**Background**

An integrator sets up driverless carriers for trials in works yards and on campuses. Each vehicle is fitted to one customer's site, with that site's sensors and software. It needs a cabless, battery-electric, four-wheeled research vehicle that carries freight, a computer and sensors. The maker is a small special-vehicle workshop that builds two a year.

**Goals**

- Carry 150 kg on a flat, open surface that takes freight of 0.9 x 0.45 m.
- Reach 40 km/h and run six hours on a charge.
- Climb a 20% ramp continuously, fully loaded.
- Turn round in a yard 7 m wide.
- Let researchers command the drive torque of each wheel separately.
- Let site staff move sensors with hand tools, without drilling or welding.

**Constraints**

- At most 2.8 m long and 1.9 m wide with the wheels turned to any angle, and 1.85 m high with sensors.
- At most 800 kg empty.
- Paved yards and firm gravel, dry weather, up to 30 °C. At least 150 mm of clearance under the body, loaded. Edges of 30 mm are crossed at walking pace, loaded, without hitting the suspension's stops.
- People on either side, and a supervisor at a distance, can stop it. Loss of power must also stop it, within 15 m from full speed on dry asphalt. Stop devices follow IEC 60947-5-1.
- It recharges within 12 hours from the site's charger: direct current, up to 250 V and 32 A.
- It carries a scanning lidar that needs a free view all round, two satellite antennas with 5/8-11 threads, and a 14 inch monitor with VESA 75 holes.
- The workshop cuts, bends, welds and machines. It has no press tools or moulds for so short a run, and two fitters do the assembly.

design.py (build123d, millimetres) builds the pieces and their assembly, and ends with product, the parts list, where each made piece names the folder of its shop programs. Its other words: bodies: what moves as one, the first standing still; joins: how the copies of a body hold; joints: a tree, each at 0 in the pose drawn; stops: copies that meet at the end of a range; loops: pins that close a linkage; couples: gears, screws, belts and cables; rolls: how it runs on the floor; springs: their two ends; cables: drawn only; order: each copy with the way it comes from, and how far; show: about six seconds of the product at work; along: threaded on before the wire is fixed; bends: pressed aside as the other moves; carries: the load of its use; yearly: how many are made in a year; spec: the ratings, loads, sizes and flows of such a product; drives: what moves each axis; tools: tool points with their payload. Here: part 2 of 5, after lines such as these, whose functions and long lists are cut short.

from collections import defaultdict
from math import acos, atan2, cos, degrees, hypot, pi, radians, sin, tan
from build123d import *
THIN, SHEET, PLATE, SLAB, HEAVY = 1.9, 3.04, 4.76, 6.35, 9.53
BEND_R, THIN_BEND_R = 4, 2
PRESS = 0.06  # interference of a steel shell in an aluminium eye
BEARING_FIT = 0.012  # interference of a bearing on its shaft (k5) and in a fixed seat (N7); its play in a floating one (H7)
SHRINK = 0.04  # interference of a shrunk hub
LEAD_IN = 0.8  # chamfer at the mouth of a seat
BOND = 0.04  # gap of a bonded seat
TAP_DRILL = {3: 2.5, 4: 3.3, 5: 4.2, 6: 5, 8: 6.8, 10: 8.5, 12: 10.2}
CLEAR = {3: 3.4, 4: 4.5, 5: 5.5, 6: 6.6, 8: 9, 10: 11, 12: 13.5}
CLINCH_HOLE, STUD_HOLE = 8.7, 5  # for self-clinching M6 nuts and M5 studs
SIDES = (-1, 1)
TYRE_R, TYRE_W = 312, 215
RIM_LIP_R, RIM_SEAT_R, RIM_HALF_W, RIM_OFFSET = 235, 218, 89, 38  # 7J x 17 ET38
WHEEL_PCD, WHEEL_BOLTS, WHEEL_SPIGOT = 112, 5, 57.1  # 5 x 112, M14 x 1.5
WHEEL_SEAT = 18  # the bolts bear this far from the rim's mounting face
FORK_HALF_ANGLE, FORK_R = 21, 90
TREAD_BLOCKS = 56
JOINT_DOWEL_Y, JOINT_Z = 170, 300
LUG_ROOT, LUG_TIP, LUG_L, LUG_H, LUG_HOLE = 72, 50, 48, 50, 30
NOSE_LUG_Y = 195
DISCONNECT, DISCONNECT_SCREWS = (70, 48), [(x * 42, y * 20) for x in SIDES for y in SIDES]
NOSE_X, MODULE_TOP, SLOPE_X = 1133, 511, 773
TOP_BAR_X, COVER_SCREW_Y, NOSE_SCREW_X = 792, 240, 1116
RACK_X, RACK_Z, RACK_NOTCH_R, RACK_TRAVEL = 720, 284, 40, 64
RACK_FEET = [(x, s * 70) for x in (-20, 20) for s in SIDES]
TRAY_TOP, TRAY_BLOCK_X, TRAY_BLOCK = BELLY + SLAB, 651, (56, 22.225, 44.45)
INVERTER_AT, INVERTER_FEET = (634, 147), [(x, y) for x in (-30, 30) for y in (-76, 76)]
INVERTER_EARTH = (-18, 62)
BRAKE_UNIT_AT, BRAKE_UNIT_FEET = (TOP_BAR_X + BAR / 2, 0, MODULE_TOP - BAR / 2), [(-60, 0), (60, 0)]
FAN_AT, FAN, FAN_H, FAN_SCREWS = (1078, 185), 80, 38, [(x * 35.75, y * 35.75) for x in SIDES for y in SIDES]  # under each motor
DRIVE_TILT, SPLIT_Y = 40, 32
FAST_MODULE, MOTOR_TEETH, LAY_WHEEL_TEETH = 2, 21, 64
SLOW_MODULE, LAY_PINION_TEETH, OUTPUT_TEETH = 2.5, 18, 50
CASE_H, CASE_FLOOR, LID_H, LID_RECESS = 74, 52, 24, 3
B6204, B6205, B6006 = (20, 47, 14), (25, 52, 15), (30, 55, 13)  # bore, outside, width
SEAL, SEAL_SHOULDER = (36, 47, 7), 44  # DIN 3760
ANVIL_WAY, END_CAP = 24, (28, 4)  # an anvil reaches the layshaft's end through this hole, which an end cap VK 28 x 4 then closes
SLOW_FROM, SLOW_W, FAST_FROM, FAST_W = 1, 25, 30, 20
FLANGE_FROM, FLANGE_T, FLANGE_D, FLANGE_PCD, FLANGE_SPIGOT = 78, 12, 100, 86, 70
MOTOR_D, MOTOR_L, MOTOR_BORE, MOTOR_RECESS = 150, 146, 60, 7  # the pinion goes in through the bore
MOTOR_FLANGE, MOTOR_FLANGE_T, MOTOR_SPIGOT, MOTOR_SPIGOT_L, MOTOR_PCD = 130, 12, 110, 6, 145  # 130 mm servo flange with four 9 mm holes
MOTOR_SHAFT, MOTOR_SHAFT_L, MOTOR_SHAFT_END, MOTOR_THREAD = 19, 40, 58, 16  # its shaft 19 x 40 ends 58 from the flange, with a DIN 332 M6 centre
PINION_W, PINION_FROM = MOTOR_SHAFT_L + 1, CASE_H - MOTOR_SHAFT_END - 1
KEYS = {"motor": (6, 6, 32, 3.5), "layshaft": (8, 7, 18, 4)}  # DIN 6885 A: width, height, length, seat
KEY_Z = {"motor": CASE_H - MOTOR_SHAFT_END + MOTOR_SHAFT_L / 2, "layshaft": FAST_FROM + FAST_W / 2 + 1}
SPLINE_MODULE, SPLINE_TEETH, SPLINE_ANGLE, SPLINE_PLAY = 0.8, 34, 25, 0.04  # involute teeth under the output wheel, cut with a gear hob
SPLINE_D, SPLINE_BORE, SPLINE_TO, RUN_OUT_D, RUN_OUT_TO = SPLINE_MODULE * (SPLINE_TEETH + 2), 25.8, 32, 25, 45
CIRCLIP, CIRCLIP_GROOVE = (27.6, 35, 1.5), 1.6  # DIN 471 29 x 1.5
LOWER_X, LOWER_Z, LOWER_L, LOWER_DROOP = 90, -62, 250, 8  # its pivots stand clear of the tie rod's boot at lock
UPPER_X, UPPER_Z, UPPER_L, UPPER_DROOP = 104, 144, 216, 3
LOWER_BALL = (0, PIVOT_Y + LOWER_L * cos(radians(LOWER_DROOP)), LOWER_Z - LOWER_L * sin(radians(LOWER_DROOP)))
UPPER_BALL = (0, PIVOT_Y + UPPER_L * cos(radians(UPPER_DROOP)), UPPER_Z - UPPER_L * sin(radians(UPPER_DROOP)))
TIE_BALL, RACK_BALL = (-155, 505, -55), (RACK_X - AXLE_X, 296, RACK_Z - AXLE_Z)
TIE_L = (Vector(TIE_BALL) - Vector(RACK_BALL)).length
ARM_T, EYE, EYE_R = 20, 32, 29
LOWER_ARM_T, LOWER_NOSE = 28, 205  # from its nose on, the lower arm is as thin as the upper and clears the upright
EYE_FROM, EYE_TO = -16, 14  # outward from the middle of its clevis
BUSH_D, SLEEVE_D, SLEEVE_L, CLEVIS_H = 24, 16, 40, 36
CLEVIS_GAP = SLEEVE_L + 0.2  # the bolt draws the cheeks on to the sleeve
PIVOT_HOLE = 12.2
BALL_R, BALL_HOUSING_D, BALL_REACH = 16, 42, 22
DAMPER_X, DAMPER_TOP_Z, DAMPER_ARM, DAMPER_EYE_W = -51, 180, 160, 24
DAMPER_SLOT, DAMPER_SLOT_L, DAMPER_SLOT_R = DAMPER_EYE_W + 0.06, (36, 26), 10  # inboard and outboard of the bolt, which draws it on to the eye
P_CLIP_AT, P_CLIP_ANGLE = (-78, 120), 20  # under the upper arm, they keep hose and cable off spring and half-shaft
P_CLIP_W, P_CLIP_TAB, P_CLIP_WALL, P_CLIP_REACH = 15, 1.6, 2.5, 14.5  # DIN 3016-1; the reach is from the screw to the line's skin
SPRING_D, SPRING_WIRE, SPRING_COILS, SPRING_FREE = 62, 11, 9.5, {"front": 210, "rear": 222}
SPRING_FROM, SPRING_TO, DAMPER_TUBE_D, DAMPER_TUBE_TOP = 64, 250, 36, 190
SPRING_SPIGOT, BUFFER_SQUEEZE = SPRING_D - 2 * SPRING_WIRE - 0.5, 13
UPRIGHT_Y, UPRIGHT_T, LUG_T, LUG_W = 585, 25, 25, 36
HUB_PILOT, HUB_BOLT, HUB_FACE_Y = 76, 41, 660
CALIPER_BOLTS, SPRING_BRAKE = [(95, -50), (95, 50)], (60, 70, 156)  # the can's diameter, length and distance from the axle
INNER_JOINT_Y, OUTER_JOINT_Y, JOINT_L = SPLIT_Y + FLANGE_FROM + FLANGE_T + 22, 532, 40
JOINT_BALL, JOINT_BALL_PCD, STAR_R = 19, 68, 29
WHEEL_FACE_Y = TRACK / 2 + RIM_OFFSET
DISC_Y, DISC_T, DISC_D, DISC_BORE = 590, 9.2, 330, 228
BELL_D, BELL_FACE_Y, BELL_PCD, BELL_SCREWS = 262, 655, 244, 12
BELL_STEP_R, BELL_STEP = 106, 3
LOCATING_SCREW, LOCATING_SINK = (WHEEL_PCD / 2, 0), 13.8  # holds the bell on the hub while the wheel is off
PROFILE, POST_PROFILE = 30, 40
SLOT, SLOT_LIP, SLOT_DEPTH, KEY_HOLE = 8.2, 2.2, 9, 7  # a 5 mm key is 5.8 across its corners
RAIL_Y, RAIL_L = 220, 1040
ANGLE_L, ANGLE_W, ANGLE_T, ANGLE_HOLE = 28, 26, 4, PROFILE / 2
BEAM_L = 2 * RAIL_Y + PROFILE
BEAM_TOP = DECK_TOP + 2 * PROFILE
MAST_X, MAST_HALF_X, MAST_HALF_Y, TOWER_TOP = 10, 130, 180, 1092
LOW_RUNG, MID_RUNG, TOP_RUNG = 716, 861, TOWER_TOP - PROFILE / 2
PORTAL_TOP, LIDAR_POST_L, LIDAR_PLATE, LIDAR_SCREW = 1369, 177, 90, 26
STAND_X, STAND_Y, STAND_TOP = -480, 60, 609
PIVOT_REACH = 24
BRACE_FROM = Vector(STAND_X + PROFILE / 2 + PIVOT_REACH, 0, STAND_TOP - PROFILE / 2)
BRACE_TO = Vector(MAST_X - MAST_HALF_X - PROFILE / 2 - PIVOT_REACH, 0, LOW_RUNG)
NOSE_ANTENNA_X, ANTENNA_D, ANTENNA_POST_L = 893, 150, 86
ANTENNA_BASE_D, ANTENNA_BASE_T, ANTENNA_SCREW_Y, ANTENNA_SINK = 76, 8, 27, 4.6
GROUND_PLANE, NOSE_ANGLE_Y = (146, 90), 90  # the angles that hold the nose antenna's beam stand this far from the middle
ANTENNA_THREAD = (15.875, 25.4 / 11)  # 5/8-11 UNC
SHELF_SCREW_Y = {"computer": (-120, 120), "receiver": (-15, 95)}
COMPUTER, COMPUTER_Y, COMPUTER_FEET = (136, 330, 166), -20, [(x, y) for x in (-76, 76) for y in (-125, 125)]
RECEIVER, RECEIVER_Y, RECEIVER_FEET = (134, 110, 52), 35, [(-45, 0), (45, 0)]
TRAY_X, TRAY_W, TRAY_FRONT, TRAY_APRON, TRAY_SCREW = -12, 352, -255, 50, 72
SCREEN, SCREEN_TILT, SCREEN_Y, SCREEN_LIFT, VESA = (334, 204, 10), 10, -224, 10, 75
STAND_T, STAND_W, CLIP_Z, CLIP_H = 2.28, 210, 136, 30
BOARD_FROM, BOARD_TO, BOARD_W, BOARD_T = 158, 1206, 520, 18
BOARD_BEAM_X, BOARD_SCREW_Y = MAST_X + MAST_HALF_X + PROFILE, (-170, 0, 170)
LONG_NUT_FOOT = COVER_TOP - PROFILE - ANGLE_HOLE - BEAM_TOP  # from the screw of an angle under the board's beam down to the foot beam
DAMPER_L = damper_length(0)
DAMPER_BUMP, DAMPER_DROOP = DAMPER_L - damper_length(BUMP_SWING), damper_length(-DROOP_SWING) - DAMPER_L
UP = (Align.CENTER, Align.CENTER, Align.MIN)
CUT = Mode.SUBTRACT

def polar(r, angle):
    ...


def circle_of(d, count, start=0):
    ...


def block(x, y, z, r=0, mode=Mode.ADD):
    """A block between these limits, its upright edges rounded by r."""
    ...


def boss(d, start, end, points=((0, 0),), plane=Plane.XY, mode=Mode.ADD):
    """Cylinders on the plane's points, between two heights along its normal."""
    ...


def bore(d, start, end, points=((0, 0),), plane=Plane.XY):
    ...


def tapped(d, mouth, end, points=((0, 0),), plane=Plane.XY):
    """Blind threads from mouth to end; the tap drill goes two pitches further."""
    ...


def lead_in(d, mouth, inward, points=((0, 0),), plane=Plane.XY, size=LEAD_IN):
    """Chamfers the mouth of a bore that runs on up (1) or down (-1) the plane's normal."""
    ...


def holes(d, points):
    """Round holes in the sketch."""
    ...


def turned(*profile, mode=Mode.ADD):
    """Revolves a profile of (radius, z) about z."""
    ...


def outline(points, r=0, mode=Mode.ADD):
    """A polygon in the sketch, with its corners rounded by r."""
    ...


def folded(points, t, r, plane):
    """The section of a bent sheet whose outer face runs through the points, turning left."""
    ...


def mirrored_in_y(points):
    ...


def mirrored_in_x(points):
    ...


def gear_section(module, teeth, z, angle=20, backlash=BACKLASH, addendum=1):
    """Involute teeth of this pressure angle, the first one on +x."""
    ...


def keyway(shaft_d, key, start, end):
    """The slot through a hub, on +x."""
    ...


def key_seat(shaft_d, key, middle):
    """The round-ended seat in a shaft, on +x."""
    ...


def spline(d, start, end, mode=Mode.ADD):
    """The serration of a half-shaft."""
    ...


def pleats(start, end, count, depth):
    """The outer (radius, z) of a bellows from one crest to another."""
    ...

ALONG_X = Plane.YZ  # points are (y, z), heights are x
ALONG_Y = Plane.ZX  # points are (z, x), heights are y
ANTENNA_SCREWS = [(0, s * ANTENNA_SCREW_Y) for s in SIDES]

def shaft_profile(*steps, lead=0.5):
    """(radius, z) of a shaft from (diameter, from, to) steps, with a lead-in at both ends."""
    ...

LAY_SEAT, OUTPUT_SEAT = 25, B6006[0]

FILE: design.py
LAYSHAFT = [(B6204[0] + BEARING_FIT, -LID_RECESS - B6204[2], -LID_RECESS), (26, -LID_RECESS, 0),
            (SLOW_MODULE * (LAY_PINION_TEETH + 2), 0, FAST_FROM - 2), (32, FAST_FROM - 2, FAST_FROM),
            (LAY_SEAT + SHRINK, FAST_FROM, CASE_FLOOR), (B6204[0] + BEARING_FIT, CASE_FLOOR, CASE_FLOOR + B6204[2])]
OUTPUT_SHAFT = [(B6205[0] + BEARING_FIT, -LID_RECESS - B6205[2], -LID_RECESS), (SPLINE_D, -LID_RECESS, RUN_OUT_TO + 2),
                (OUTPUT_SEAT - 0.1, RUN_OUT_TO + 3, CASE_FLOOR), (B6006[0] + BEARING_FIT, CASE_FLOOR, CASE_FLOOR + B6006[2]),
                (SEAL[0] - 2, CASE_FLOOR + B6006[2], CASE_FLOOR + B6006[2] + 0.2), (SEAL[0], CASE_H - SEAL[2] + 0.8, FLANGE_FROM),  # the cone between them opens the seal's lip
                (FLANGE_D, FLANGE_FROM, FLANGE_FROM + FLANGE_T), (FLANGE_SPIGOT - 0.05, FLANGE_FROM + FLANGE_T, FLANGE_FROM + FLANGE_T + 2)]
RUN_OUT = [(SPLINE_D / 2, SPLINE_TO - 5), (RUN_OUT_D / 2, SPLINE_TO), (RUN_OUT_D / 2, RUN_OUT_TO), (SPLINE_D / 2, RUN_OUT_TO + 2)]  # room for the hob


def make_layshaft():
    with BuildPart() as shaft:
        turned(*shaft_profile(*(step if k != 2 else (32, *step[1:]) for k, step in enumerate(LAYSHAFT))))
        extrude(gear_section(SLOW_MODULE, LAY_PINION_TEETH, 0), LAYSHAFT[2][2], dir=(0, 0, 1))
        key_seat(LAY_SEAT, "layshaft", KEY_Z["layshaft"])
    return shaft.part


def make_output_shaft():
    with BuildPart() as shaft:
        turned(*shaft_profile(*OUTPUT_SHAFT))
        turned(*RUN_OUT, mode=CUT)
        groove = CIRCLIP[0] / 2
        turned((groove, SLOW_FROM), (groove, SLOW_FROM - CIRCLIP_GROOVE), (SPLINE_D, SLOW_FROM - CIRCLIP_GROOVE), (SPLINE_D, SLOW_FROM), mode=CUT)
        with BuildSketch(Plane.XY.offset(-LID_RECESS)) as gaps:
            Circle(SPLINE_D / 2 + 2)
            add(gear_section(SPLINE_MODULE, SPLINE_TEETH, 0, SPLINE_ANGLE, SPLINE_PLAY, 1.2), mode=CUT)
        extrude(gaps.sketch, SPLINE_TO + LID_RECESS, mode=CUT)
        bore(8, FLANGE_FROM, FLANGE_FROM + FLANGE_T, circle_of(FLANGE_PCD, 6, 30))
    return shaft.part


# At the peak torque the pinion's key bears 80 MPa and the spline's flanks 50; the layshaft wheel's shrink fit alone holds twice its 150 N m.
GEARS = {"motor": (FAST_MODULE, MOTOR_TEETH, PINION_W, MOTOR_SHAFT), "layshaft": (FAST_MODULE, LAY_WHEEL_TEETH, FAST_W, LAY_SEAT),
         "output": (SLOW_MODULE, OUTPUT_TEETH, SLOW_W, SPLINE_BORE)}  # module, teeth, width, bore


def splined_bore():
    return gear_section(SPLINE_MODULE, SPLINE_TEETH, 0, SPLINE_ANGLE, -SPLINE_PLAY, 1.2)


def gear(shaft, lightened=0):
    module, teeth, width, seat = GEARS[shaft]
    with BuildPart() as wheel:
        extrude(gear_section(module, teeth, 0), width, dir=(0, 0, 1))
        turned((0, 0), (seat / 2 + 0.5, 0), (seat / 2, 0.5), (seat / 2, width - 0.5), (seat / 2 + 0.5, width), (0, width), mode=CUT)
        if shaft in KEYS:
            keyway(seat, shaft, 0, width)
        else:
            extrude(splined_bore(), width, dir=(0, 0, 1), mode=CUT)
        if lightened:
            bore(22, 0, width, circle_of(76, lightened, 30))
    return wheel.part


def make_motor_pinion():
    return gear("motor")


def make_layshaft_wheel():
    return gear("layshaft", 6)


def make_output_wheel():
    return gear("output", 6)


SPACER = (OUTPUT_SEAT + 0.2, 36, CASE_FLOOR - SLOW_FROM - SLOW_W)


def make_output_spacer():
    with BuildPart() as spacer:
        Cylinder(SPACER[1] / 2, SPACER[2], align=UP)
        Hole(SPACER[0] / 2)
    return spacer.part


def key(shaft):
    width, height, length, _ = KEYS[shaft]
    with BuildPart() as piece:
        with BuildSketch():
            SlotOverall(length, width)
        extrude(amount=height)
    return piece.part


def ring(inside, outside, width):
    with BuildPart() as piece:
        Cylinder(outside / 2, width, align=UP)
        Hole(inside / 2)
    return piece.part


def make_circlip():
    inside, outside, width = CIRCLIP
    with BuildPart() as clip:
        with BuildSketch():
            Circle(outside / 2)
            holes(inside, [(0, 0)])
            Rectangle(outside, 2, align=(Align.MIN, Align.CENTER), mode=CUT)
            holes(2, [polar((inside + outside) / 4, s * 11) for s in SIDES])
        extrude(amount=width)
    return clip.part


def inner_ring(inside, outside, width):
    return ring(inside, inside + 0.32 * (outside - inside), width)


def outer_ring(inside, outside, width):
    return ring(inside + 0.32 * (outside - inside) + 0.6, outside, width)


def make_shaft_seal():
    """Its lip presses on the shaft, and its rubber shell on the bore."""
    inside, outside, width = SEAL[0] / 2, SEAL[1] / 2 + 0.12, SEAL[2]
    with BuildPart() as seal:
        turned((outside, 0), (outside, width), (inside + 0.6, width), (inside + 0.6, 3), (inside - 0.4, 2), (inside + 1.5, 0.5),
               (inside + 2, width - 2), (outside - 1.5, width - 2), (outside - 1.5, 0))
    return seal.part


def make_end_cap():
    """A steel cup in a rubber shell, which presses on the bore; its open side faces the oil."""
    outside, width = END_CAP[0] / 2 + 0.12, END_CAP[1]
    with BuildPart() as cap:
        turned((outside, 0), (outside, width), (0, width), (0, width - 1.5), (outside - 1.5, width - 1.5), (outside - 1.5, 0))
    return cap.part


def make_breather():
    with BuildPart() as breather:
        boss(10, -10, 0)
        extrude(hexagon(14, 0), 4)
        boss(12, 4, 12)
        bore(4, -10, 9)
        bore(2, -6, 6, [(0, 7)], ALONG_X)
    return breather.part


def make_motor():
    """Its face is z = 0, its shaft points to -z."""
    screws, flat, half = circle_of(MOTOR_PCD, 4, 45), MOTOR_D / 2 - 3, MOTOR_FLANGE / 2
    with BuildPart() as motor:
        turned(*shaft_profile((MOTOR_SPIGOT - 0.04, -MOTOR_SPIGOT_L, 0), (MOTOR_D - 30, 0, MOTOR_L)))
        block((-half, half), (-half, half), (0, MOTOR_FLANGE_T), 22)
        with BuildSketch(Plane.XY.offset(MOTOR_FLANGE_T)) as shell:
            RegularPolygon(flat, 8, major_radius=False, rotation=22.5)
            fillet(shell.vertices(), 30)
            holes(18, screws)
            for side in (0, 90, 270):  # cooling ribs
                with Locations(Rot(0, 0, side) * Pos(flat, 0)):
                    with GridLocations(0, 9, 1, 6):
                        Rectangle(22, 5, mode=CUT)
        extrude(amount=MOTOR_L - MOTOR_FLANGE_T - 16)
        block((-MOTOR_D / 2 - 12, -60), (-24, 24), (74, 126), 3)  # terminal box
        bore(CLEAR[8], 0, MOTOR_FLANGE_T, screws)
        bore(25.2, -MOTOR_SPIGOT_L, 20)
        bore(90.6, 20, MOTOR_L - 22)
    return motor.part


def make_motor_rotor():
    shoulder = MOTOR_SHAFT_L - MOTOR_SHAFT_END
    with BuildPart() as rotor:
        turned(*shaft_profile((MOTOR_SHAFT - BOND, -MOTOR_SHAFT_END, shoulder), (25, shoulder, 20.2), (90, 20.2, MOTOR_L - 22.2)))
        key_seat(MOTOR_SHAFT, "motor", KEY_Z["motor"] - CASE_H)
        tapped(6, -MOTOR_SHAFT_END, 16 - MOTOR_SHAFT_END)
    return rotor.part


def make_fan():
    """It blows along +z. Its wheel is drawn as one with its frame."""
    with BuildPart() as fan:
        with BuildSketch():
            RectangleRounded(FAN, FAN, 4)
            holes(FAN - 4, [(0, 0)])
            Circle(20)
            with PolarLocations(FAN / 2 - 11, 7):
                Rectangle(19, 2)
        extrude(amount=FAN_H)
        bore(4, 0, 11, FAN_SCREWS)
    return fan.part


def make_inverter():
    with BuildPart() as inverter:
        block((-38, 38), (-84, 84), (0, 6), 4)
        block((-38, 38), (-68, 68), (6, 70), 5)
        with BuildSketch(Plane.XY.offset(6)):  # cooling fins
            with GridLocations(76, 7, 2, 18):
                Rectangle(28, 4)
        extrude(amount=64, mode=CUT)
        block((-24, 24), (-50, 10), (70, 84), 3)  # motor plug
        block((-12, 12), (24, 56), (70, 80), 2)  # signal plug
        boss(9, 70, 74, [INVERTER_EARTH])
        boss(16, -76, -68, [(JOINT_Z - 11 - TRAY_TOP, s * 12) for s in SIDES], ALONG_Y)  # supply terminals
        bore(CLEAR[5], 0, 6, INVERTER_FEET)
    return inverter.part


def make_brake_unit():
    """It hangs by its flange, x = 0, with its reservoir above the hoses and just under the top cover."""
    with BuildPart() as unit:
        block((0, 4), (-70, 70), (-24, 12))
        block((0, 54), (-48, 48), (-74, -24), 3)
        block((8, 50), (-35, 35), (-24, 0), 8)  # reservoir
        boss(28, 0, 5, [(29, 0)])
        bore(CLEAR[6], 0, 4, BRAKE_UNIT_FEET, ALONG_X)
    return unit.part


# ================================================================ suspension
def wishbone(pivot, length, t, outer, inner, windows):
    """Pivots on the x axis, the ball joint at +y. outer, inner: the +x half of its two edges."""
    eye_from, eye_to = pivot + EYE_FROM, pivot + EYE_TO
    with BuildSketch() as plan:
        outline(mirrored_in_x([(eye_to, -EYE / 2), *outer]))
        with Locations((0, length)):
            Circle(EYE_R)
        offset(amount=12)
        offset(amount=-12)
        outline(mirrored_in_x([(eye_from, -3 * EYE), *inner]), 14, CUT)
        for window in windows:
            outline(window, 7, CUT)
    extrude(plan.sketch, t / 2, both=True)
    for s in SIDES:
        block(sorted((s * eye_from, s * eye_to)), (-EYE / 2, EYE / 2), (-EYE / 2, EYE / 2))
    bore(BUSH_D, -2 * pivot, 2 * pivot, plane=ALONG_X)
    bore(BALL_HOUSING_D, -ARM_T, ARM_T, [(0, length)])
    for s in SIDES:
        lead_in(BUSH_D, s * eye_to, -s, plane=ALONG_X)
        lead_in(BALL_HOUSING_D, s * ARM_T / 2, -s, [(0, length)])


DAMPER_BOSS = DAMPER_X - 28


def make_lower_arm():
    outer = [(LOWER_X + EYE_TO, 30), (-DAMPER_BOSS, DAMPER_ARM - 30), (-DAMPER_BOSS, DAMPER_ARM + 24), (20, LOWER_L + 20)]
    window = [(4, 132), (56, 132), (56, 176), (4, 196)]
    half, (inboard, outboard) = DAMPER_SLOT / 2, DAMPER_SLOT_L
    with BuildPart() as arm:
        wishbone(LOWER_X, LOWER_L, LOWER_ARM_T, outer, [(LOWER_X + EYE_FROM, 24), (30, 92)], [window])
        for s in SIDES:
            block((-LOWER_X, LOWER_X), (LOWER_NOSE, LOWER_L + EYE), sorted((s * ARM_T / 2, s * EYE / 2)), mode=CUT)
        block((DAMPER_X - half, DAMPER_X + half), (DAMPER_ARM - inboard, DAMPER_ARM + outboard), (-ARM_T, ARM_T), DAMPER_SLOT_R, CUT)
        chamfer(arm.edges(Select.LAST).filter_by(Plane.XY), LEAD_IN)
        bore(PIVOT_HOLE, DAMPER_BOSS, DAMPER_X, [(DAMPER_ARM, 0)], ALONG_X)
        tapped(12, DAMPER_X, DAMPER_BOSS + 63, [(DAMPER_ARM, 0)], ALONG_X)
    return arm.part


def make_upper_arm():
    with BuildPart() as arm:
        wishbone(UPPER_X, UPPER_L, ARM_T, [(UPPER_X + EYE_TO, 20), (UPPER_X + 2, 108), (20, UPPER_L + 20)], [(UPPER_X + EYE_FROM, 96), (0, 182)], [])
        bore(6, -ARM_T, ARM_T, [P_CLIP_AT])  # tapped through, so that the arm suits either side
    return arm.part


def p_clip(d):
    """Its screw is the z axis, and its line runs along x. Band and rubber lining are drawn as one."""
    r, reach = d / 2 + P_CLIP_WALL, d / 2 + P_CLIP_REACH
    with BuildPart() as clip:
        boss(P_CLIP_W, 0, P_CLIP_TAB)
        block((-P_CLIP_W / 2, P_CLIP_W / 2), (0, reach), (0, P_CLIP_TAB))
        boss(2 * r, -P_CLIP_W / 2, P_CLIP_W / 2, [(reach, r)], ALONG_X)
        bore(d, -P_CLIP_W, P_CLIP_W, [(reach, r)], ALONG_X)
        bore(6.4, 0, P_CLIP_TAB)
    return clip.part


def make_arm_bush():
    """Its flange, on the eye's outer side, takes the thrust of braking and driving."""
    with BuildPart() as bush:
        inside, outside, flange, end = SLEEVE_D / 2 + 0.05, (BUSH_D + PRESS) / 2, SLEEVE_L / 2 + EYE_TO, SLEEVE_L - 0.1
        turned((inside, 0.1), (outside - 0.5, 0.1), (outside, 1.5), (outside, flange), (15, flange), (15, end - 1), (14, end), (inside, end))
    return bush.part


def make_bush_sleeve():
    with BuildPart() as sleeve:
        turned(*shaft_profile((SLEEVE_D, 0, SLEEVE_L)))
        Hole(PIVOT_HOLE / 2)
    return sleeve.part


def make_ball_joint():
    """The housing, pressed into an arm up to its collar."""
    with BuildPart() as housing:
        r, half = BALL_HOUSING_D / 2 + PRESS / 2, ARM_T / 2
        turned((14, -6.5), (19.5, -half), (r, -half), (r, half), (r + 2, half), (r + 2, half + 1.5), (20, half + 1.5), (14, 6.5))
        Sphere(BALL_R + 0.05, mode=CUT)
    return housing.part


def make_joint_ball():
    """The ball with its sleeves and their seals."""
    with BuildPart() as ball:
        Sphere(BALL_R)
        turned(*mirrored_in_y([(0, BALL_REACH), (12, BALL_REACH), (12, BALL_REACH - 2), (9, BALL_REACH - 4)]))
        bore(PIVOT_HOLE, -BALL_REACH, BALL_REACH)
    return ball.part


def upright():
    """Seen from inboard: y is up, z = 0 is the hub's seat.."""
    low, high, tie = LOWER_BALL[2] + BALL_REACH, UPPER_BALL[2] - BALL_REACH, TIE_BALL[2] + BALL_REACH
    half, tie_x = LUG_W / 2, TIE_BALL[0]
    with BuildPart() as piece:
        with BuildSketch():
            outline([(half + 30, low), (108, -64), (108, 64), (56, 64), (half, high - LUG_T), (half, high), (-half, high),
                     (-half, high - LUG_T), (-58, 58), (-72, 22), (tie_x + half, tie + LUG_T), (tie_x - half, tie + LUG_T), (tie_x - half, tie),
                     (tie_x + half, tie), (-58, -58), (-half - 14, low)])
            offset(amount=10)
            offset(amount=-10)
            holes(HUB_PILOT, [(0, 0)])
            holes(CLEAR[12], [(x * HUB_BOLT, y * HUB_BOLT) for x in SIDES for y in SIDES])
            holes(10, CALIPER_BOLTS)
            with Locations((78, 0)):
                RectangleRounded(34, 56, 11, mode=CUT)
        extrude(amount=UPRIGHT_T)
        for (x, y, _), bottom in ((LOWER_BALL, low), (UPPER_BALL, high - LUG_T), (TIE_BALL, tie)):
            block((x - half, x + half), (bottom, bottom + LUG_T), (UPRIGHT_T, UPRIGHT_Y - y + half))
            bore(12, bottom, bottom + LUG_T, [(UPRIGHT_Y - y, x)], ALONG_Y)
    return piece.part


def make_upright_a():
    """Rear right and front left."""
    return upright()


def make_upright_b():
    """Rear left and front right."""
    with BuildPart() as piece:
        add(upright())
        mirror(about=Plane.XZ, mode=Mode.REPLACE)
    return piece.part


def make_damper_tube():
    """The lower eye is the origin. The sleeves and bushes in both eyes are left out."""
    r = DAMPER_TUBE_D / 2
    with BuildPart() as tube:
        turned((0, 8), (9, 8), (9, 42), (r, 48), (r, DAMPER_TUBE_TOP), (7.05, DAMPER_TUBE_TOP), (7.05, DAMPER_TUBE_TOP - 10),
               (r - 3, DAMPER_TUBE_TOP - 10), (r - 3, 54), (0, 54))
        boss(28, -DAMPER_EYE_W / 2, DAMPER_EYE_W / 2, plane=ALONG_X)
        bore(12.1, -r, r, plane=ALONG_X)
    return tube.part


def make_damper_rod():
    """With its piston, which ends the droop."""
    piston, r = DAMPER_TUBE_TOP - 10 - DAMPER_DROOP, DAMPER_TUBE_D / 2
    with BuildPart() as rod:
        turned((0, piston - 14), (r - 3.05, piston - 14), (r - 3.05, piston), (7, piston), (7, SPRING_TO + 12), (0, SPRING_TO + 12))
    return rod.part


def make_bump_stop():
    """It takes the last third of the bump."""
    nose = DAMPER_TUBE_TOP + DAMPER_BUMP - BUFFER_SQUEEZE
    with BuildPart() as stop:
        turned((6.8, nose), (10, nose), (13, nose + 12), (13, SPRING_TO), (6.8, SPRING_TO))
    return stop.part


def make_damper_eye():
    """With the upper spring seat, and a skirt that centres the spring and ends the bump."""
    r, skirt = SPRING_SPIGOT / 2, DAMPER_TUBE_TOP + DAMPER_BUMP
    with BuildPart() as eye:
        turned((0, SPRING_TO), (15, SPRING_TO), (15, skirt), (r, skirt), (r, SPRING_TO), (SPRING_D / 2, SPRING_TO), (SPRING_D / 2, SPRING_TO + 3),
               (10, SPRING_TO + 8), (10, SPRING_TO + 14), (7.5, SPRING_TO + 18), (7.5, DAMPER_L - 10), (0, DAMPER_L - 10))
        boss(30, -11, 11, [(0, DAMPER_L)], ALONG_X)
        boss(24, -SLEEVE_L / 2, SLEEVE_L / 2, [(0, DAMPER_L)], ALONG_X)
        bore(12.1, -CLEVIS_GAP, CLEVIS_GAP, [(0, DAMPER_L)], ALONG_X)
        bore(14, SPRING_TO, SPRING_TO + 14)
    return eye.part


def make_spring_collar():
    """Its spigot centres the spring."""
    with BuildPart() as collar:
        turned((0, 0), (SPRING_D / 2, 0), (SPRING_D / 2, 8), (SPRING_SPIGOT / 2, 8), (SPRING_SPIGOT / 2, 15), (SPRING_SPIGOT / 2 - 0.8, 16), (0, 16))
        Hole(DAMPER_TUBE_D / 2)
    return collar.part


def make_spring():
    """Chrome-silicon wire, shot peened, and preset so that the bump leaves it no set.."""
    return ring(SPRING_D - 2 * SPRING_WIRE, SPRING_D, SPRING_TO - SPRING_FROM)


def make_rear_spring():
    """Longer than the front one when free, and as long at the drawn height. Its colour tells them apart."""
    return make_spring()


# ================================================================ steering: one bought unit
def make_rack_housing():
    """The rack lies along y. Worm gear, motor, brake and encoder stand above it.."""
    drop = RACK_Z - TRAY_TOP
    with BuildPart() as housing:
        boss(44, -204, 204, plane=ALONG_Y)
        block((-32, 32), (-84, 84), (-drop, 22), 8)
        boss(74, -84, -30, [(66, -2)], ALONG_Y)
        block((-28, 28), (-84, -30), (20, 60))
        boss(72, -30, 90, [(66, -2)], ALONG_Y)
        block((-18, 14), (30, 70), (96, 112), 3)  # plug
        bore(26.2, -204, 204, plane=ALONG_Y)
        bore(8, -drop, 16 - drop, RACK_FEET)
    return housing.part


def make_rack_bar():
    """Along z, with a socket for a tie rod at each end.."""
    end = RACK_BALL[1]
    with BuildPart() as bar:
        turned((0, 0), (13, 0), (13, end - 26), (19, end - 26), (19, end + 7), (13, end + 7), (9, end), (0, end))
        with Locations((0, 0, end)):
            Sphere(13.05, mode=CUT)
        mirror(about=Plane.XY)
    return bar.part


def make_rack_bellows():
    """Its collar grips the rack's socket; the tie rod's ball is the origin."""
    with BuildPart() as bellows:
        turned(*pleats((31, -124), (31, -16), 9, 5), (22, -14), (19, -14), (19, -22), (23, -22), (23, -124))
    return bellows.part


def make_tie_rod():
    """From its ball along z to its eye.."""
    with BuildPart() as rod:
        Sphere(13)
        turned((0, 0), (6, 0), (6, 22), (8, 26), (8, TIE_L - 70), (11, TIE_L - 70), (11, TIE_L - 40), (7, TIE_L - 20), (0, TIE_L - 20))
        boss(46, -7, 7, [(TIE_L, 0)], ALONG_Y)
        with Locations((0, 0, TIE_L)):
            Sphere(BALL_R + 0.05, mode=CUT)
    return rod.part


def make_tie_rod_boot():
    with BuildPart() as boot:
        turned(*pleats((29, -4), (23, 56), 5, 3.5), *pleats((21, 66), (14, 116), 4, 3), (11, 126), (8, 126), (8, 114), (15, 60), (22, 8), (23.5, -4))
    return boot.part


# ================================================================ half-shaft: one bought unit, along z outward
def make_inner_joint():
    """Bolts to the gearbox's flange; six balls run in its grooves."""
    back = SPLIT_Y + FLANGE_FROM + FLANGE_T - INNER_JOINT_Y
    with BuildPart() as joint:
        boss(FLANGE_D, back, back + JOINT_L)
        chamfer(joint.edges().filter_by(GeomType.CIRCLE), 1)
        bore(FLANGE_SPIGOT, back, back + 2.5)
        Sphere(STAR_R + 0.05, mode=CUT)
        bore(50, back, back + JOINT_L)
        bore(JOINT_BALL + 0.1, back, back + JOINT_L - 1.5, circle_of(JOINT_BALL_PCD, 6))
        bore(8.4, back, back + JOINT_L, circle_of(FLANGE_PCD, 6, 30))
    return joint.part


def make_inner_star():
    """Ball star and the splined sleeve in which the shaft plunges."""
    with BuildPart() as star:
        Sphere(STAR_R)
        with Locations(circle_of(JOINT_BALL_PCD, 6)):
            Sphere(JOINT_BALL / 2, -60, 60)
        block((-50, 50), (-50, 50), (-12, 12), mode=Mode.INTERSECT)
        turned((0, 0), (12, 0), (12, 40), (16, 46), (16, 150), (0, 150))
        spline(23.3, 70, 150, CUT)
    return star.part


def make_inner_boot():
    with BuildPart() as boot:
        turned((12, 24), (31, 24), *pleats((31, 32), (20, 88), 5, 4), (19, 96), (16, 96), (16, 82), (23, 32), (12, 27))
    return boot.part


def make_drive_shaft():
    """The outer joint's centre is the origin."""
    inner = INNER_JOINT_Y - OUTER_JOINT_Y
    with BuildPart() as shaft:
        Sphere(28)
        boss(23, inner + 170, 0)
        spline(23, inner + 92, inner + 170)
    return shaft.part


def make_outer_boot():
    with BuildPart() as boot:
        turned(*((r, -z) for r, z in (polar(46, a) for a in (22, 30, 38))), *pleats((35, -36), (15, -80), 4, 3.5), (14, -86), (11.5, -86), (11.5, -76),
               (27, -36), *((r, -z) for r, z in (polar(43, a) for a in (46, 38, 30, 22))))
    return boot.part


HUB_NUT_Y = 655


def make_outer_joint():
    """The bell with its splined stub."""
    shoulder, nut = UPRIGHT_Y - 15 - OUTER_JOINT_Y, HUB_NUT_Y - OUTER_JOINT_Y
    with BuildPart() as joint:
        Sphere(42)
        block((-50, 50), (-50, 50), (25, 50), mode=CUT)
        boss(50, 20, shoulder)
        Sphere(28.05, mode=CUT)
        turned((0, 0), (64, -32), (0, -60), mode=CUT)
        spline(27, shoulder, nut - 4)
        boss(20, nut - 4, nut + 22)
    return joint.part


def make_hub_nut():
    with BuildPart() as piece:
        boss(40, 0, 3)
        extrude(hexagon(30, 3), 13)
        boss(25, 16, 19)
        Hole(10)
    return piece.part


# ================================================================ hub, brake and wheel: z is the distance from the vehicle's middle
HUB_BOLTS = [(x * HUB_BOLT, y * HUB_BOLT) for x in SIDES for y in SIDES]

def make_hub_bearing():
    """The flanged outer ring."""
    y = UPRIGHT_Y
    with BuildPart() as outer:
        turned((27.1, y - 15), (HUB_PILOT / 2 - 1, y - 15), (HUB_PILOT / 2 - 0.03, y - 14), (HUB_PILOT / 2 - 0.03, y), (42, y), (42, y + 54), (27.1, y + 54),
               (27.1, y + 44), (33.1, y + 44), (33.1, y - 5), (27.1, y - 5))
        block((-54, 54), (-54, 54), (y, y + 13), 13)
        bore(66.2, y - 5, y + 44)
        bore(12, y, y + 13, HUB_BOLTS)
    return outer.part


def make_hub():
    y, spigot = UPRIGHT_Y, WHEEL_SPIGOT / 2 - 0.05
    with BuildPart() as hub:
        turned((10.5, y - 15), (27, y - 15), (27, y - 4.9), (33, y - 4.9), (33, y + 43.9), (27, y + 43.9), (27, y + 56), (71, HUB_FACE_Y - 14), (71, HUB_FACE_Y),
               (spigot, HUB_FACE_Y), (spigot, HUB_FACE_Y + 19), (spigot - 1, HUB_FACE_Y + 20), (23, HUB_FACE_Y + 20), (23, HUB_NUT_Y), (10.5, HUB_NUT_Y))
        spline(27.1, y - 15, HUB_NUT_Y - 2, CUT)
        bore(14, y + 54, HUB_FACE_Y, circle_of(WHEEL_PCD, WHEEL_BOLTS, 36))
        bore(6, y + 54, HUB_FACE_Y, [LOCATING_SCREW])
    return hub.part


BELL_SEAT = DISC_Y + DISC_T
BELL_PROFILE = [(r, y - DISC_Y) for r, y in (
    (WHEEL_SPIGOT / 2, WHEEL_FACE_Y), (78, WHEEL_FACE_Y), (84, BELL_FACE_Y + BELL_STEP), (BELL_STEP_R - 1, BELL_FACE_Y + BELL_STEP),
    (BELL_STEP_R, BELL_FACE_Y), (BELL_D / 2 - 2, BELL_FACE_Y), (BELL_D / 2, BELL_FACE_Y - 2), (BELL_D / 2, BELL_SEAT),
    (DISC_BORE / 2 - 0.2, BELL_SEAT), (DISC_BORE / 2 - 0.2, BELL_SEAT - 4), (110, BELL_SEAT - 4), (110, BELL_FACE_Y - 9), (73, BELL_FACE_Y - 9),
    (73, HUB_FACE_Y), (WHEEL_SPIGOT / 2, HUB_FACE_Y))]


def make_brake_bell():
    """The drum behind the spokes, which carries the disc; z = 0 is the disc's inner face."""
    with BuildPart() as bell:
        turned(*BELL_PROFILE)
        bore(15, 0, WHEEL_FACE_Y - DISC_Y, circle_of(WHEEL_PCD, WHEEL_BOLTS, 36))
        bore(CLEAR[6], 0, WHEEL_FACE_Y - DISC_Y, [*circle_of(BELL_PCD, BELL_SCREWS), LOCATING_SCREW])
        lead_in(CLEAR[6], WHEEL_FACE_Y - DISC_Y, -1, [LOCATING_SCREW], size=(LOCATING_SINK - CLEAR[6]) / 2)
    return bell.part


def make_brake_disc():
    with BuildPart() as disc:
        with BuildSketch():
            Circle(DISC_D / 2)
            Circle(DISC_BORE / 2, mode=CUT)
            holes(6, circle_of(BELL_PCD, BELL_SCREWS))
        extrude(amount=DISC_T)
    return disc.part


def make_caliper():
    """With its pads and the can of its spring brake: a motor winds the spring back, and a magnet holds it there.."""
    ears = UPRIGHT_Y - UPRIGHT_T
    with BuildPart() as caliper:
        with BuildSketch(Plane.XY.offset(ears - 12)) as body:
            Circle(186)
            Circle(BELL_D / 2 + 4, mode=CUT)
            outline([(0, 0), polar(300, -22), polar(300, 22)], mode=Mode.INTERSECT)
            fillet(body.vertices(), 8)
        extrude(amount=78)
        bore(DISC_D + 4, DISC_Y - 0.3, BELL_SEAT + 0.3)
        for x, y in CALIPER_BOLTS:
            block((x - 12, 150), (y - 12, y + 12), (ears - 12, ears), 10)
        boss(SPRING_BRAKE[0], ears - SPRING_BRAKE[1], ears, [(SPRING_BRAKE[2], 0)])
        bore(CLEAR[10], ears - 12, ears, CALIPER_BOLTS)
    return caliper.part


def spoke_star(grow, z):
    """Five forked spokes, the first on +x, wider by grow all round."""
    tip, flare = RIM_SEAT_R - 2, FORK_HALF_ANGLE
    edge = [(*polar(66 + grow, 36),), (FORK_R - 2, 17 + 1.3 * grow), polar(tip, flare + degrees((3.5 + grow) / tip)),
            polar(tip, flare - degrees((3.5 + grow) / tip))]
    fork = [*((x, -y) for x, y in edge), (FORK_R + 4 + 3 * grow, 0), *reversed(edge[1:])]
    points = [(Rot(0, 0, 72 * k) * Pos(x, y)).position for k in range(5) for x, y in fork]
    with BuildSketch(Plane.XY.offset(z)) as star:
        outline([(p.X, p.Y) for p in points])
        fillet([v for v in star.vertices() if hypot(v.X, v.Y) < 66 + grow + 1], 14)
        fillet([v for v in star.vertices() if abs(hypot(v.X, v.Y) - hypot(*edge[1])) < 0.01], 30)
    return star.sketch


def make_rim():
    """z = 0 is the middle of the tyre."""
    half, lip, seat, face = RIM_HALF_W, RIM_LIP_R, RIM_SEAT_R, RIM_OFFSET
    bolts = circle_of(WHEEL_PCD, WHEEL_BOLTS, 36)
    with BuildPart() as rim:
        loft([spoke_star(4.5, face), spoke_star(0, half + 12)], ruled=True)
        turned((0, face), (76, face), (92, face + 14), (seat - 8, half - 18), (seat - 8, half + 11), (150, half + 10), (85, half + 3), (36, half - 6), (0, half - 6),
               mode=Mode.INTERSECT)
        boss(146, face, face + 22)
        turned((lip, half), (lip, half + 9), (lip - 3, half + 12), (lip - 9, half + 12), (lip - 12, half + 8), (seat - 8, half + 5), (seat - 12, half - 24),
               (seat - 23, half - 36), (seat - 23, 14), (seat - 9, -16), (seat - 6, -half - 4), (lip - 8, -half - 12), (lip, -half - 10), (lip, -half), (seat, -half),
               (seat, 22 - half), (seat - 4, -14), (seat - 18, 16), (seat - 18, half - 38), (seat, half - 22), (seat, half))
        bore(WHEEL_SPIGOT, face, half + 12)
        bore(WHEEL_SPIGOT + 1.4, half - 19, half - 14.4)  # groove for the cap
        bore(15, face, half, bolts)
        bore(30, face + WHEEL_SEAT, half + 12, bolts)
        boss(9, half - 22, half + 4, [polar(seat - 16, 36)])  # valve
    return rim.part


def make_tyre():
    half, r, seat = TYRE_W / 2, TYRE_R, RIM_SEAT_R
    with BuildPart() as tyre:
        with BuildSketch(Plane.XZ) as section:
            with BuildLine():
                Polyline((RIM_LIP_R + 1, RIM_HALF_W), (seat, RIM_HALF_W), (seat, RIM_HALF_W - 13), (RIM_LIP_R + 6, RIM_HALF_W - 5), (r - 50, half - 11),
                         (r - 30, half - 28), (r - 18, half - 52), (r - 13, 0), (r, 0))
                ThreePointArc((r, 0), (r - 1.7, 32), (r - 7, half - 44))
                ThreePointArc((r - 7, half - 44), (r - 17, half - 22), (r - 36, half - 6))
                ThreePointArc((r - 36, half - 6), (r - 54, half - 1.5), (RIM_LIP_R + 7, half - 5))
                Polyline((RIM_LIP_R + 7, half - 5), (RIM_LIP_R + 2, half - 4), (RIM_LIP_R + 1, RIM_HALF_W))
            make_face()
            with Locations((r, 16), (r - 3, 46)):
                Rectangle(13, 6, mode=CUT)
            mirror(about=Plane.XZ)
        revolve(axis=Axis.Z)
        with BuildSketch(Plane.XZ.offset(-1.5)):  # the shoulders' grooves
            for s in SIDES:
                outline([(x, s * z) for x, z in ((r + 2, 54), (r - 9, 56), (r - 16, 77), (r - 30, half - 10), (r + 2, half))])
        grooves = extrude(amount=3, mode=Mode.PRIVATE)
        with PolarLocations(0, TREAD_BLOCKS):
            add(grooves, mode=CUT)
    return tyre.part


def make_hub_cap():
    with BuildPart() as cap:
        r = WHEEL_SPIGOT / 2
        turned((2.5, 1), (r - 1.6, 0), (r - 1.6, -12), (r - 0.4, -12), (r + 0.5, -10), (r + 0.5, -9), (r - 0.05, -8.5), (r - 0.05, 0), (31, 0), (31, 2),
               (28, 3.5), (2.5, 4.5))
        with BuildSketch():  # slits part its skirt into six catches
            with PolarLocations(r, 6):
                Rectangle(8, 10)
        extrude(amount=-12, mode=CUT)
    return cap.part


def make_wheel_bolt():
    """Its ball seat is drawn flat."""
    with BuildPart() as bolt:
        turned((0, -40), (6, -40), (7, -39), (7, 0), (11.5, 0), (11.5, 8), (0, 8))
        extrude(hexagon(17, 8), 13)
        turned((0, 21), (8.4, 21), (7, 24), (4, 25.5), (0, 26))
    return bolt.part


# ================================================================ mast
def profile(length, size=PROFILE, tapped_ends=(), across_x=(), across_y=()):
    """Slotted profile along z from 0. Each tapped end takes an M8 screw whose head slides into the
    next profile's slot; the cross holes let a key reach such screws."""
    half = size / 2
    wide, floor = half - 6.75, half - SLOT_DEPTH
    slot = mirrored_in_y([(half + 1, SLOT / 2), (half - SLOT_LIP, SLOT / 2), (half - SLOT_LIP, wide), (half - 5, wide), (floor, wide - 4)])
    with BuildPart() as bar:
        with BuildSketch():
            RectangleRounded(size, size, 2)
            for angle in (0, 90, 180, 270):
                outline([tuple(Vector(p).rotate(Axis.Z, angle))[:2] for p in slot], mode=CUT)
            holes(TAP_DRILL[8], [(0, 0)])
            holes(3.6, [(x * (half - 3.4), y * (half - 3.4)) for x in SIDES for y in SIDES])
        extrude(amount=length)
        for end in tapped_ends:
            bore(8, end * length, abs(end * length - 22))
        if across_x:
            bore(KEY_HOLE, -half, half, [(0, z) for z in across_x], ALONG_X)
        if across_y:
            bore(KEY_HOLE, -half, half, [(z, 0) for z in across_y], ALONG_Y)
    return bar.part


RUNG_L, SIDE_RUNG_L = 2 * MAST_HALF_X - PROFILE, 2 * MAST_HALF_Y - PROFILE
STAND_BEAM_L, STAND_POST_L = 2 * STAND_Y + PROFILE, STAND_TOP - PROFILE - BEAM_TOP
BRACE_L = (BRACE_TO - BRACE_FROM).length - 2 * PIVOT_REACH


def make_rail():
    return profile(RAIL_L)


def make_foot_beam():
    return profile(BEAM_L, across_x=[BEAM_L / 2 + s * y for s in SIDES for y in (STAND_Y, MAST_HALF_Y)])


def make_mast_upright():
    rungs = [z - BEAM_TOP for z in (LOW_RUNG, MID_RUNG, TOP_RUNG)]
    return profile(TOWER_TOP - BEAM_TOP, tapped_ends=[0], across_x=rungs, across_y=rungs)


def make_rung():
    return profile(RUNG_L, tapped_ends=[0, 1], across_x=[RUNG_L / 2])


def make_side_rung():
    return profile(SIDE_RUNG_L, tapped_ends=[0, 1], across_x=[SIDE_RUNG_L / 2], across_y=[SIDE_RUNG_L / 2])


def make_portal_post():
    return profile(PORTAL_TOP - TOWER_TOP, tapped_ends=[0], across_x=[PORTAL_TOP - TOWER_TOP - PROFILE / 2])


def make_lidar_post():
    return profile(LIDAR_POST_L, POST_PROFILE, tapped_ends=[0, 1])


def make_stand_post():
    return profile(STAND_POST_L, tapped_ends=[0, 1])


def make_stand_beam():
    return profile(STAND_BEAM_L, across_x=[STAND_BEAM_L / 2 + s * STAND_Y for s in SIDES])


def make_brace():
    return profile(BRACE_L, tapped_ends=[0, 1])


def make_board_beam():
    return profile(BOARD_W - 20)


def make_angle():
    """Its legs lie along +x and +z."""
    with BuildPart() as angle:
        with BuildSketch(Plane.XZ):
            outline([(0, 0), (ANGLE_L, 0), (ANGLE_L, ANGLE_T), (ANGLE_T, ANGLE_L), (0, ANGLE_L)])
        extrude(amount=ANGLE_W / 2, both=True)
        block((ANGLE_T, ANGLE_L), (3 - ANGLE_W / 2, ANGLE_W / 2 - 3), (ANGLE_T, ANGLE_L), mode=CUT)
        bore(CLEAR[6], 0, ANGLE_T, [(ANGLE_HOLE, 0)])
        bore(CLEAR[6], 0, ANGLE_T, [(0, ANGLE_HOLE)], ALONG_X)
    return angle.part


def slot_nut(foot):
    """z = 0 is the profile's face; it slides along x, and reaches this far to -x from its thread."""
    with BuildPart() as nut:
        with BuildSketch(Plane.YZ.offset(-foot)):
            outline(mirrored_in_x([(3.9, -0.5), (3.9, -SLOT_LIP), (7.8, -SLOT_LIP), (7.8, -4.9), (5.4, -7.3)]))
        extrude(amount=foot + 8)
        Hole(3)
    return nut.part


def make_slot_nut():
    return slot_nut(8)


def make_long_slot_nut():
    """It stands on the foot beam, so that the load board can't push it down the slot."""
    return slot_nut(LONG_NUT_FOOT)


def make_pivot_fork():
    """Its pin is the y axis, its base lies at -z."""
    with BuildPart() as fork:
        boss(PROFILE, -PROFILE / 2, PROFILE / 2, plane=ALONG_Y)
        block((-PROFILE / 2, PROFILE / 2), (-PROFILE / 2, PROFILE / 2), (-PIVOT_REACH, 0))
        block((-PROFILE, PROFILE), (-8, 8), (ANGLE_T - PIVOT_REACH, PROFILE), mode=CUT)
        bore(CLEAR[6], -PIVOT_REACH, 0)
        bore(8.2, -PROFILE, 0, plane=ALONG_Y)
        bore(8, 0, PROFILE, plane=ALONG_Y)
    return fork.part


def make_pivot_eye():
    """Its stud, at +z, screws into the brace."""
    with BuildPart() as eye:
        boss(26, -8, 8, plane=ALONG_Y)
        block((-11, 11), (-8, 8), (0, PIVOT_REACH))
        block((-PROFILE / 2, PROFILE / 2), (-PROFILE / 2, PROFILE / 2), (PIVOT_REACH - 4, PIVOT_REACH), 2)
        boss(8, PIVOT_REACH, PIVOT_REACH + 16)
        bore(8.2, -8, 8, plane=ALONG_Y)
    return eye.part


def shelf(name, feet, feet_y, foot_hole, y0, y1):
    half = MAST_HALF_X + PROFILE / 2
    with BuildPart() as plate:
        with BuildSketch():
            outline(mirrored_in_x([(half, y0), (half, y1)]), 3)
            holes(CLEAR[6], [(s * MAST_HALF_X, y) for s in SIDES for y in SHELF_SCREW_Y[name]])
            holes(foot_hole, [(x, feet_y + y) for x, y in feet])
        extrude(amount=SHEET)
    return plate.part


def make_computer_shelf():
    return shelf("computer", COMPUTER_FEET, COMPUTER_Y, STUD_HOLE, -163, 163)


def make_receiver_shelf():
    return shelf("receiver", RECEIVER_FEET, RECEIVER_Y, CLEAR[4], -30, 110)


def make_computer():
    """Its fan looks to -y."""
    (w, l, h), fan = COMPUTER, Plane.XZ.offset(COMPUTER[1] / 2)
    with BuildPart() as case:
        block((-w / 2, w / 2), (-l / 2, l / 2), (0, h), 3)
        block((-w / 2 - 16, w / 2 + 16), (-140, 140), (0, 2.5), 4)
        with BuildSketch(fan):
            with Locations((0, h - 64)):
                for r in (67, 56, 45, 34):
                    Circle(r + 3.5)
                    Circle(r - 3.5, mode=CUT)
                Rectangle(112, 112, mode=Mode.INTERSECT)
                for angle in (0, 45, 90, 135):
                    Rectangle(2 * w, 4, rotation=angle, mode=CUT)
        extrude(amount=-6, mode=CUT)
        boss(7, 0, 1.5, [(x, h - 64 + z) for x in (-54, 54) for z in (-54, 54)], fan)  # the fan's screws
        boss(5, 0, 1.2, [(s * (w / 2 - 7), 9) for s in SIDES], fan)  # the cover's screws
        block((w / 2 - 14, w / 2), (l / 2 - 80, l / 2 - 30), (h - 12, h), mode=CUT)  # the cover's catch in its recess
        block((w / 2 - 14, w / 2 - 2), (l / 2 - 63, l / 2 - 47), (h - 12, h - 2))
        block((w / 2, w / 2 + 5), (-90, 110), (30, 130))  # sockets
        bore(CLEAR[5], 0, 2.5, COMPUTER_FEET)
    return case.part


def make_receiver():
    w, l, h = RECEIVER
    with BuildPart() as case:
        block((-w / 2, w / 2), (-l / 2, l / 2), (0, h), 6)
        chamfer(case.edges().group_by(Axis.Z)[-1], 3)
        block((-w / 2 - 1.5, w / 2 + 1.5), (-l / 2 - 1.5, l / 2 + 1.5), (h - 6, h - 3), 7)  # lip of the lid
        block((-45, 0), (-l / 2, 1.5 - l / 2), (3, h - 8), mode=CUT)  # window
        boss(12, w / 2, w / 2 + 10, [(y, h / 2) for y in (-30, 0, 30)], ALONG_X)
        bore(4, 0, 9, RECEIVER_FEET)
    return case.part


def make_tray():
    """It lies on z = 0; y is the vehicle's."""
    with BuildPart() as tray:
        path = [(PROFILE / 2 - MAST_HALF_Y, THIN), (TRAY_FRONT, THIN), (TRAY_FRONT, THIN - TRAY_APRON)]
        extrude(folded(path, THIN, THIN_BEND_R, Plane.YZ), TRAY_W / 2, both=True)
        bore(CLEAR[6], 0, THIN, [(MAST_X - TRAY_X + s * TRAY_SCREW, -MAST_HALF_Y) for s in SIDES])
        with BuildSketch(Plane.XZ.offset(-TRAY_FRONT)):
            with Locations([(s * (TRAY_W / 2 - 20), 18 - TRAY_APRON) for s in SIDES]):
                RectangleRounded(20, 8, 2)
        extrude(amount=-THIN, mode=CUT)
    return tray.part


SCREEN_BACK = Plane((0, SCREEN_Y, 0), x_dir=(1, 0, 0), z_dir=(0, -cos(radians(SCREEN_TILT)), sin(radians(SCREEN_TILT))))
VESA_HOLES = [(x * VESA / 2, SCREEN_LIFT + SCREEN[1] / 2 + y * VESA / 2) for x in SIDES for y in SIDES]  # VESA 75


def make_monitor_stand():
    """A foot, a leaning back and two arms that curl round the monitor's sides."""
    top = SCREEN_BACK.from_local_coords((0, CLIP_Z + CLIP_H))
    span, gap = SCREEN[0] + 1, SCREEN[2] + 0.5
    arms = Plane(SCREEN_BACK.from_local_coords((0, CLIP_Z + CLIP_H / 2)), x_dir=(1, 0, 0), z_dir=-SCREEN_BACK.y_dir)
    with BuildPart() as stand:
        extrude(folded([(top.Y, top.Z), (SCREEN_Y, 0), (PROFILE / 2 - MAST_HALF_Y, 0)], STAND_T, BEND_R, Plane.YZ), STAND_W / 2, both=True)
        with BuildSketch(arms):
            with Locations((0, gap / 2)):
                SlotCenterToCenter(span, gap + 2 * STAND_T)
                SlotCenterToCenter(span, gap, mode=CUT)
            with Locations((0, gap)):
                Rectangle(span - 20, gap, mode=CUT)
        extrude(amount=CLIP_H, dir=-SCREEN_BACK.y_dir)
        bore(CLEAR[4], -STAND_T, 0, VESA_HOLES, SCREEN_BACK)
        bore(CLEAR[6], 0, STAND_T, [(s * TRAY_SCREW, -MAST_HALF_Y) for s in SIDES])
    return stand.part


def make_monitor():
    """Its back is z = 0."""
    w, h, t = SCREEN
    with BuildPart() as monitor:
        block((-w / 2, w / 2), (SCREEN_LIFT, SCREEN_LIFT + h), (0, t), 5)
        block((2.8 - w / 2, w / 2 - 2.8), (SCREEN_LIFT + 20.8, SCREEN_LIFT + h - 2.8), (t - 1, t), mode=CUT)
        bore(4, 0, 7, VESA_HOLES)
    return monitor.part


def make_screen():
    w, h, t = SCREEN
    with BuildPart() as panel:
        block((4 - w / 2, w / 2 - 4), (SCREEN_LIFT + 22, SCREEN_LIFT + h - 4), (t - 1, t))
    return panel.part


def make_keyboard():
    """Its rows lie along y."""
    with BuildPart() as keyboard:
        block((-69, 69), (-135, 135), (0, 14), 6)
        with BuildSketch(Plane.XY.offset(14)):
            with GridLocations(20, 19.5, 6, 13):
                Rectangle(17, 16.5)
        extrude(amount=3)
    return keyboard.part


LIDAR_SCREWS = [(x * LIDAR_SCREW, y * LIDAR_SCREW) for x in SIDES for y in SIDES]


def make_lidar_plate():
    with BuildPart() as plate:
        with BuildSketch():
            RectangleRounded(LIDAR_PLATE, LIDAR_PLATE, 8)
            holes(CLEAR[4], LIDAR_SCREWS)
            holes(CLEAR[8], [(0, 0)])
        extrude(amount=SLAB)
    return plate.part


def make_lidar():
    with BuildPart() as lidar:
        turned((9, 0), (42, 0), (42, 24), (36, 24), (36, 88), (41, 88), (41, 94), (36, 100), (0, 101), (0, 7), (9, 7))
        boss(14, 38, 52, [(0, 12)], ALONG_X)  # socket
        bore(4, 0, 9, LIDAR_SCREWS)
    return lidar.part


def make_camera():
    """It looks to -x; its foot's hole is the origin."""
    with BuildPart() as camera:
        block((-62, 10), (-13, 13), (0, ANGLE_T), 3)
        block((-62, -20), (-14.5, 14.5), (ANGLE_T, ANGLE_T + 29), 2)
        boss(26, -92, -62, [(0, ANGLE_T + 14.5)], ALONG_X)
        for x in (-85, -73):  # focus and iris rings
            boss(28, x, x + 7, [(0, ANGLE_T + 14.5)], ALONG_X)
        bore(20, -92, -89, [(0, ANGLE_T + 14.5)], ALONG_X)
        boss(9, -20, -10, [(0, ANGLE_T + z) for z in (8, 22)], ALONG_X)  # sockets
        bore(CLEAR[6], 0, ANGLE_T)
    return camera.part


def make_antenna():
    """Its thread opens at z = 0."""
    r = ANTENNA_D / 2
    with BuildPart() as antenna:
        with BuildSketch(Plane.XZ):
            with BuildLine():
                Polyline((0, 58), (0, 0), (28, 0), (38, 16), (r - 4, 21), (r, 25), (r, 31))
                ThreePointArc((r, 31), (r - 30, 51), (0, 58))
            make_face()
        revolve(axis=Axis.Z)
        boss(11, 28, 52, [(0, 9)], ALONG_X)  # socket
        bore(ANTENNA_THREAD[0], 0, 16)
    return antenna.part


ANTENNA_POST = [(22.225, 0, ANTENNA_POST_L), (12.5, ANTENNA_POST_L, ANTENNA_POST_L + 4), (ANTENNA_THREAD[0], ANTENNA_POST_L + 4, ANTENNA_POST_L + 14)]


def make_antenna_post():
    with BuildPart() as post:
        turned(*shaft_profile(*ANTENNA_POST, lead=1))
        tapped(8, 0, 20)
    return post.part


def make_antenna_base():
    with BuildPart() as base:
        Cylinder(ANTENNA_BASE_D / 2, ANTENNA_BASE_T, align=UP)
        chamfer(base.edges().sort_by(Axis.Z)[-1], 2)
        Hole(CLEAR[8] / 2)
        bore(15, 0, ANTENNA_SINK)
        bore(CLEAR[6], 0, ANTENNA_BASE_T, [(0, s * ANTENNA_SCREW_Y) for s in SIDES])
    return base.part


def make_antenna_plate():
    """The ground plane under the front antenna."""
    with BuildPart() as plate:
        with BuildSketch():
            RectangleRounded(*GROUND_PLANE, 5)
            holes(CLEAR[6], ANTENNA_SCREWS)
        extrude(amount=PLATE)
    return plate.part


def make_whip():
    """Its stud points to -z, its rod to +y."""
    with BuildPart() as whip:
        boss(6, -HEAVY, 0)
        boss(12, 0, 14)
        boss(7, 0, 50, [(9, 0)], ALONG_Y)
        boss(2.5, 50, 130, [(9, 0)], ALONG_Y)
        boss(5, 72, 92, [(9, 0)], ALONG_Y)
    return whip.part


def make_load_board():
    """x and y are the vehicle's."""
    with BuildPart() as board:
        with BuildSketch():
            outline(mirrored_in_y([(BOARD_FROM, BOARD_W / 2), (BOARD_TO, BOARD_W / 2)]), 2)
            holes(CLEAR[6], [(BOARD_BEAM_X, y) for y in BOARD_SCREW_Y])
            holes(CLEAR[8], [(NOSE_X + LUG_HOLE, s * NOSE_LUG_Y) for s in SIDES])
        extrude(amount=BOARD_T)
        bore(20, BOARD_T - 5, BOARD_T, [(NOSE_X + LUG_HOLE, s * NOSE_LUG_Y) for s in SIDES])
        bore(16, 0, 5, [(x, s * COVER_SCREW_Y) for x in (TOP_BAR_X, NOSE_SCREW_X) for s in SIDES])  # over the cover's screws
    return board.part


# ================================================================ electrics
def make_stop_button():
    """The panel's face is z = 0."""
    with BuildPart() as button:
        turned((0, -14), (11, -14), (11, 0), (14.5, 0), (14.5, 6), (10, 8), (10, 15), (19, 16), (20, 22), (17, 27), (0, 29))
    return button.part


def make_stop_contacts():
    """Two opening contacts on the button's nut."""
    with BuildPart() as contacts:
        block((-20, 20), (-15, 15), (-28, 0), 3)
        bore(22, -14, 0)
    return contacts.part


def make_reset_button():
    with BuildPart() as button:
        turned((0, -14), (11, -14), (11, 0), (14.5, 0), (14.5, 10), (11, 11), (11, 9), (0, 9))
    return button.part


def make_main_switch():
    """With its key."""
    with BuildPart() as switch:
        block((-20, 20), (-20, 20), (-SHEET - 42, -SHEET), 5)
        boss(22, -SHEET, 12)
        block((-10, 10), (-2, 2), (12, 32), 1.5)
    return switch.part


def make_service_disconnect():
    """Its base is screwed on to the panel's outer face, z = 0. The plug holds the main fuse and pulls out by its lever.."""
    w, h = DISCONNECT[0] / 2, DISCONNECT[1] / 2
    with BuildPart() as disconnect:
        block((-w - 13, w + 13), (-h - 4, h + 4), (0, 7), 5)
        block((-w, w), (-h, h), (-SHEET - 28, 44), 6)
        block((-w + 4, w - 4), (-6, 6), (44, 62), 2)
        block((-w + 10, w - 10), (-6, 6), (44, 56), mode=CUT)
        bore(CLEAR[4], 0, 7, DISCONNECT_SCREWS)
    return disconnect.part


def make_charge_socket():
    """Its leads leave sideways."""
    with BuildPart() as socket:
        turned((0, -38), (16, -38), (16, 0), (24, 0), (24, 22), (25, 22), (25, 30), (0, 32))
    return socket.part


def boxed_unit(w, l, h, feet, hole):
    """A case on a mounting flange."""
    reach = max(y for _, y in feet) + 8
    width = max(x for x, _ in feet) + 15
    block((-width, width), (-reach, reach), (0, 3), 4)
    block((-w / 2, w / 2), (-l / 2, l / 2), (3, h), 4)
    bore(hole, 0, 3, feet)


def make_battery_lug():
    with BuildPart() as lug:
        block((-10, 22), (-9, 9), (0, SHEET), 3)
        boss(13, 18, 40, [(0, 6.5)], ALONG_X)
        bore(CLEAR[6], 0, SHEET)
    return lug.part


def make_earth_lug():
    """Its lead leaves along +x."""
    with BuildPart() as lug:
        boss(12, 0, 1)
        block((0, 14), (-3, 3), (0, 1))
        boss(6.4, 10, 22, [(0, 3.3)], ALONG_X)
        bore(6.4, 0, 1)
    return lug.part
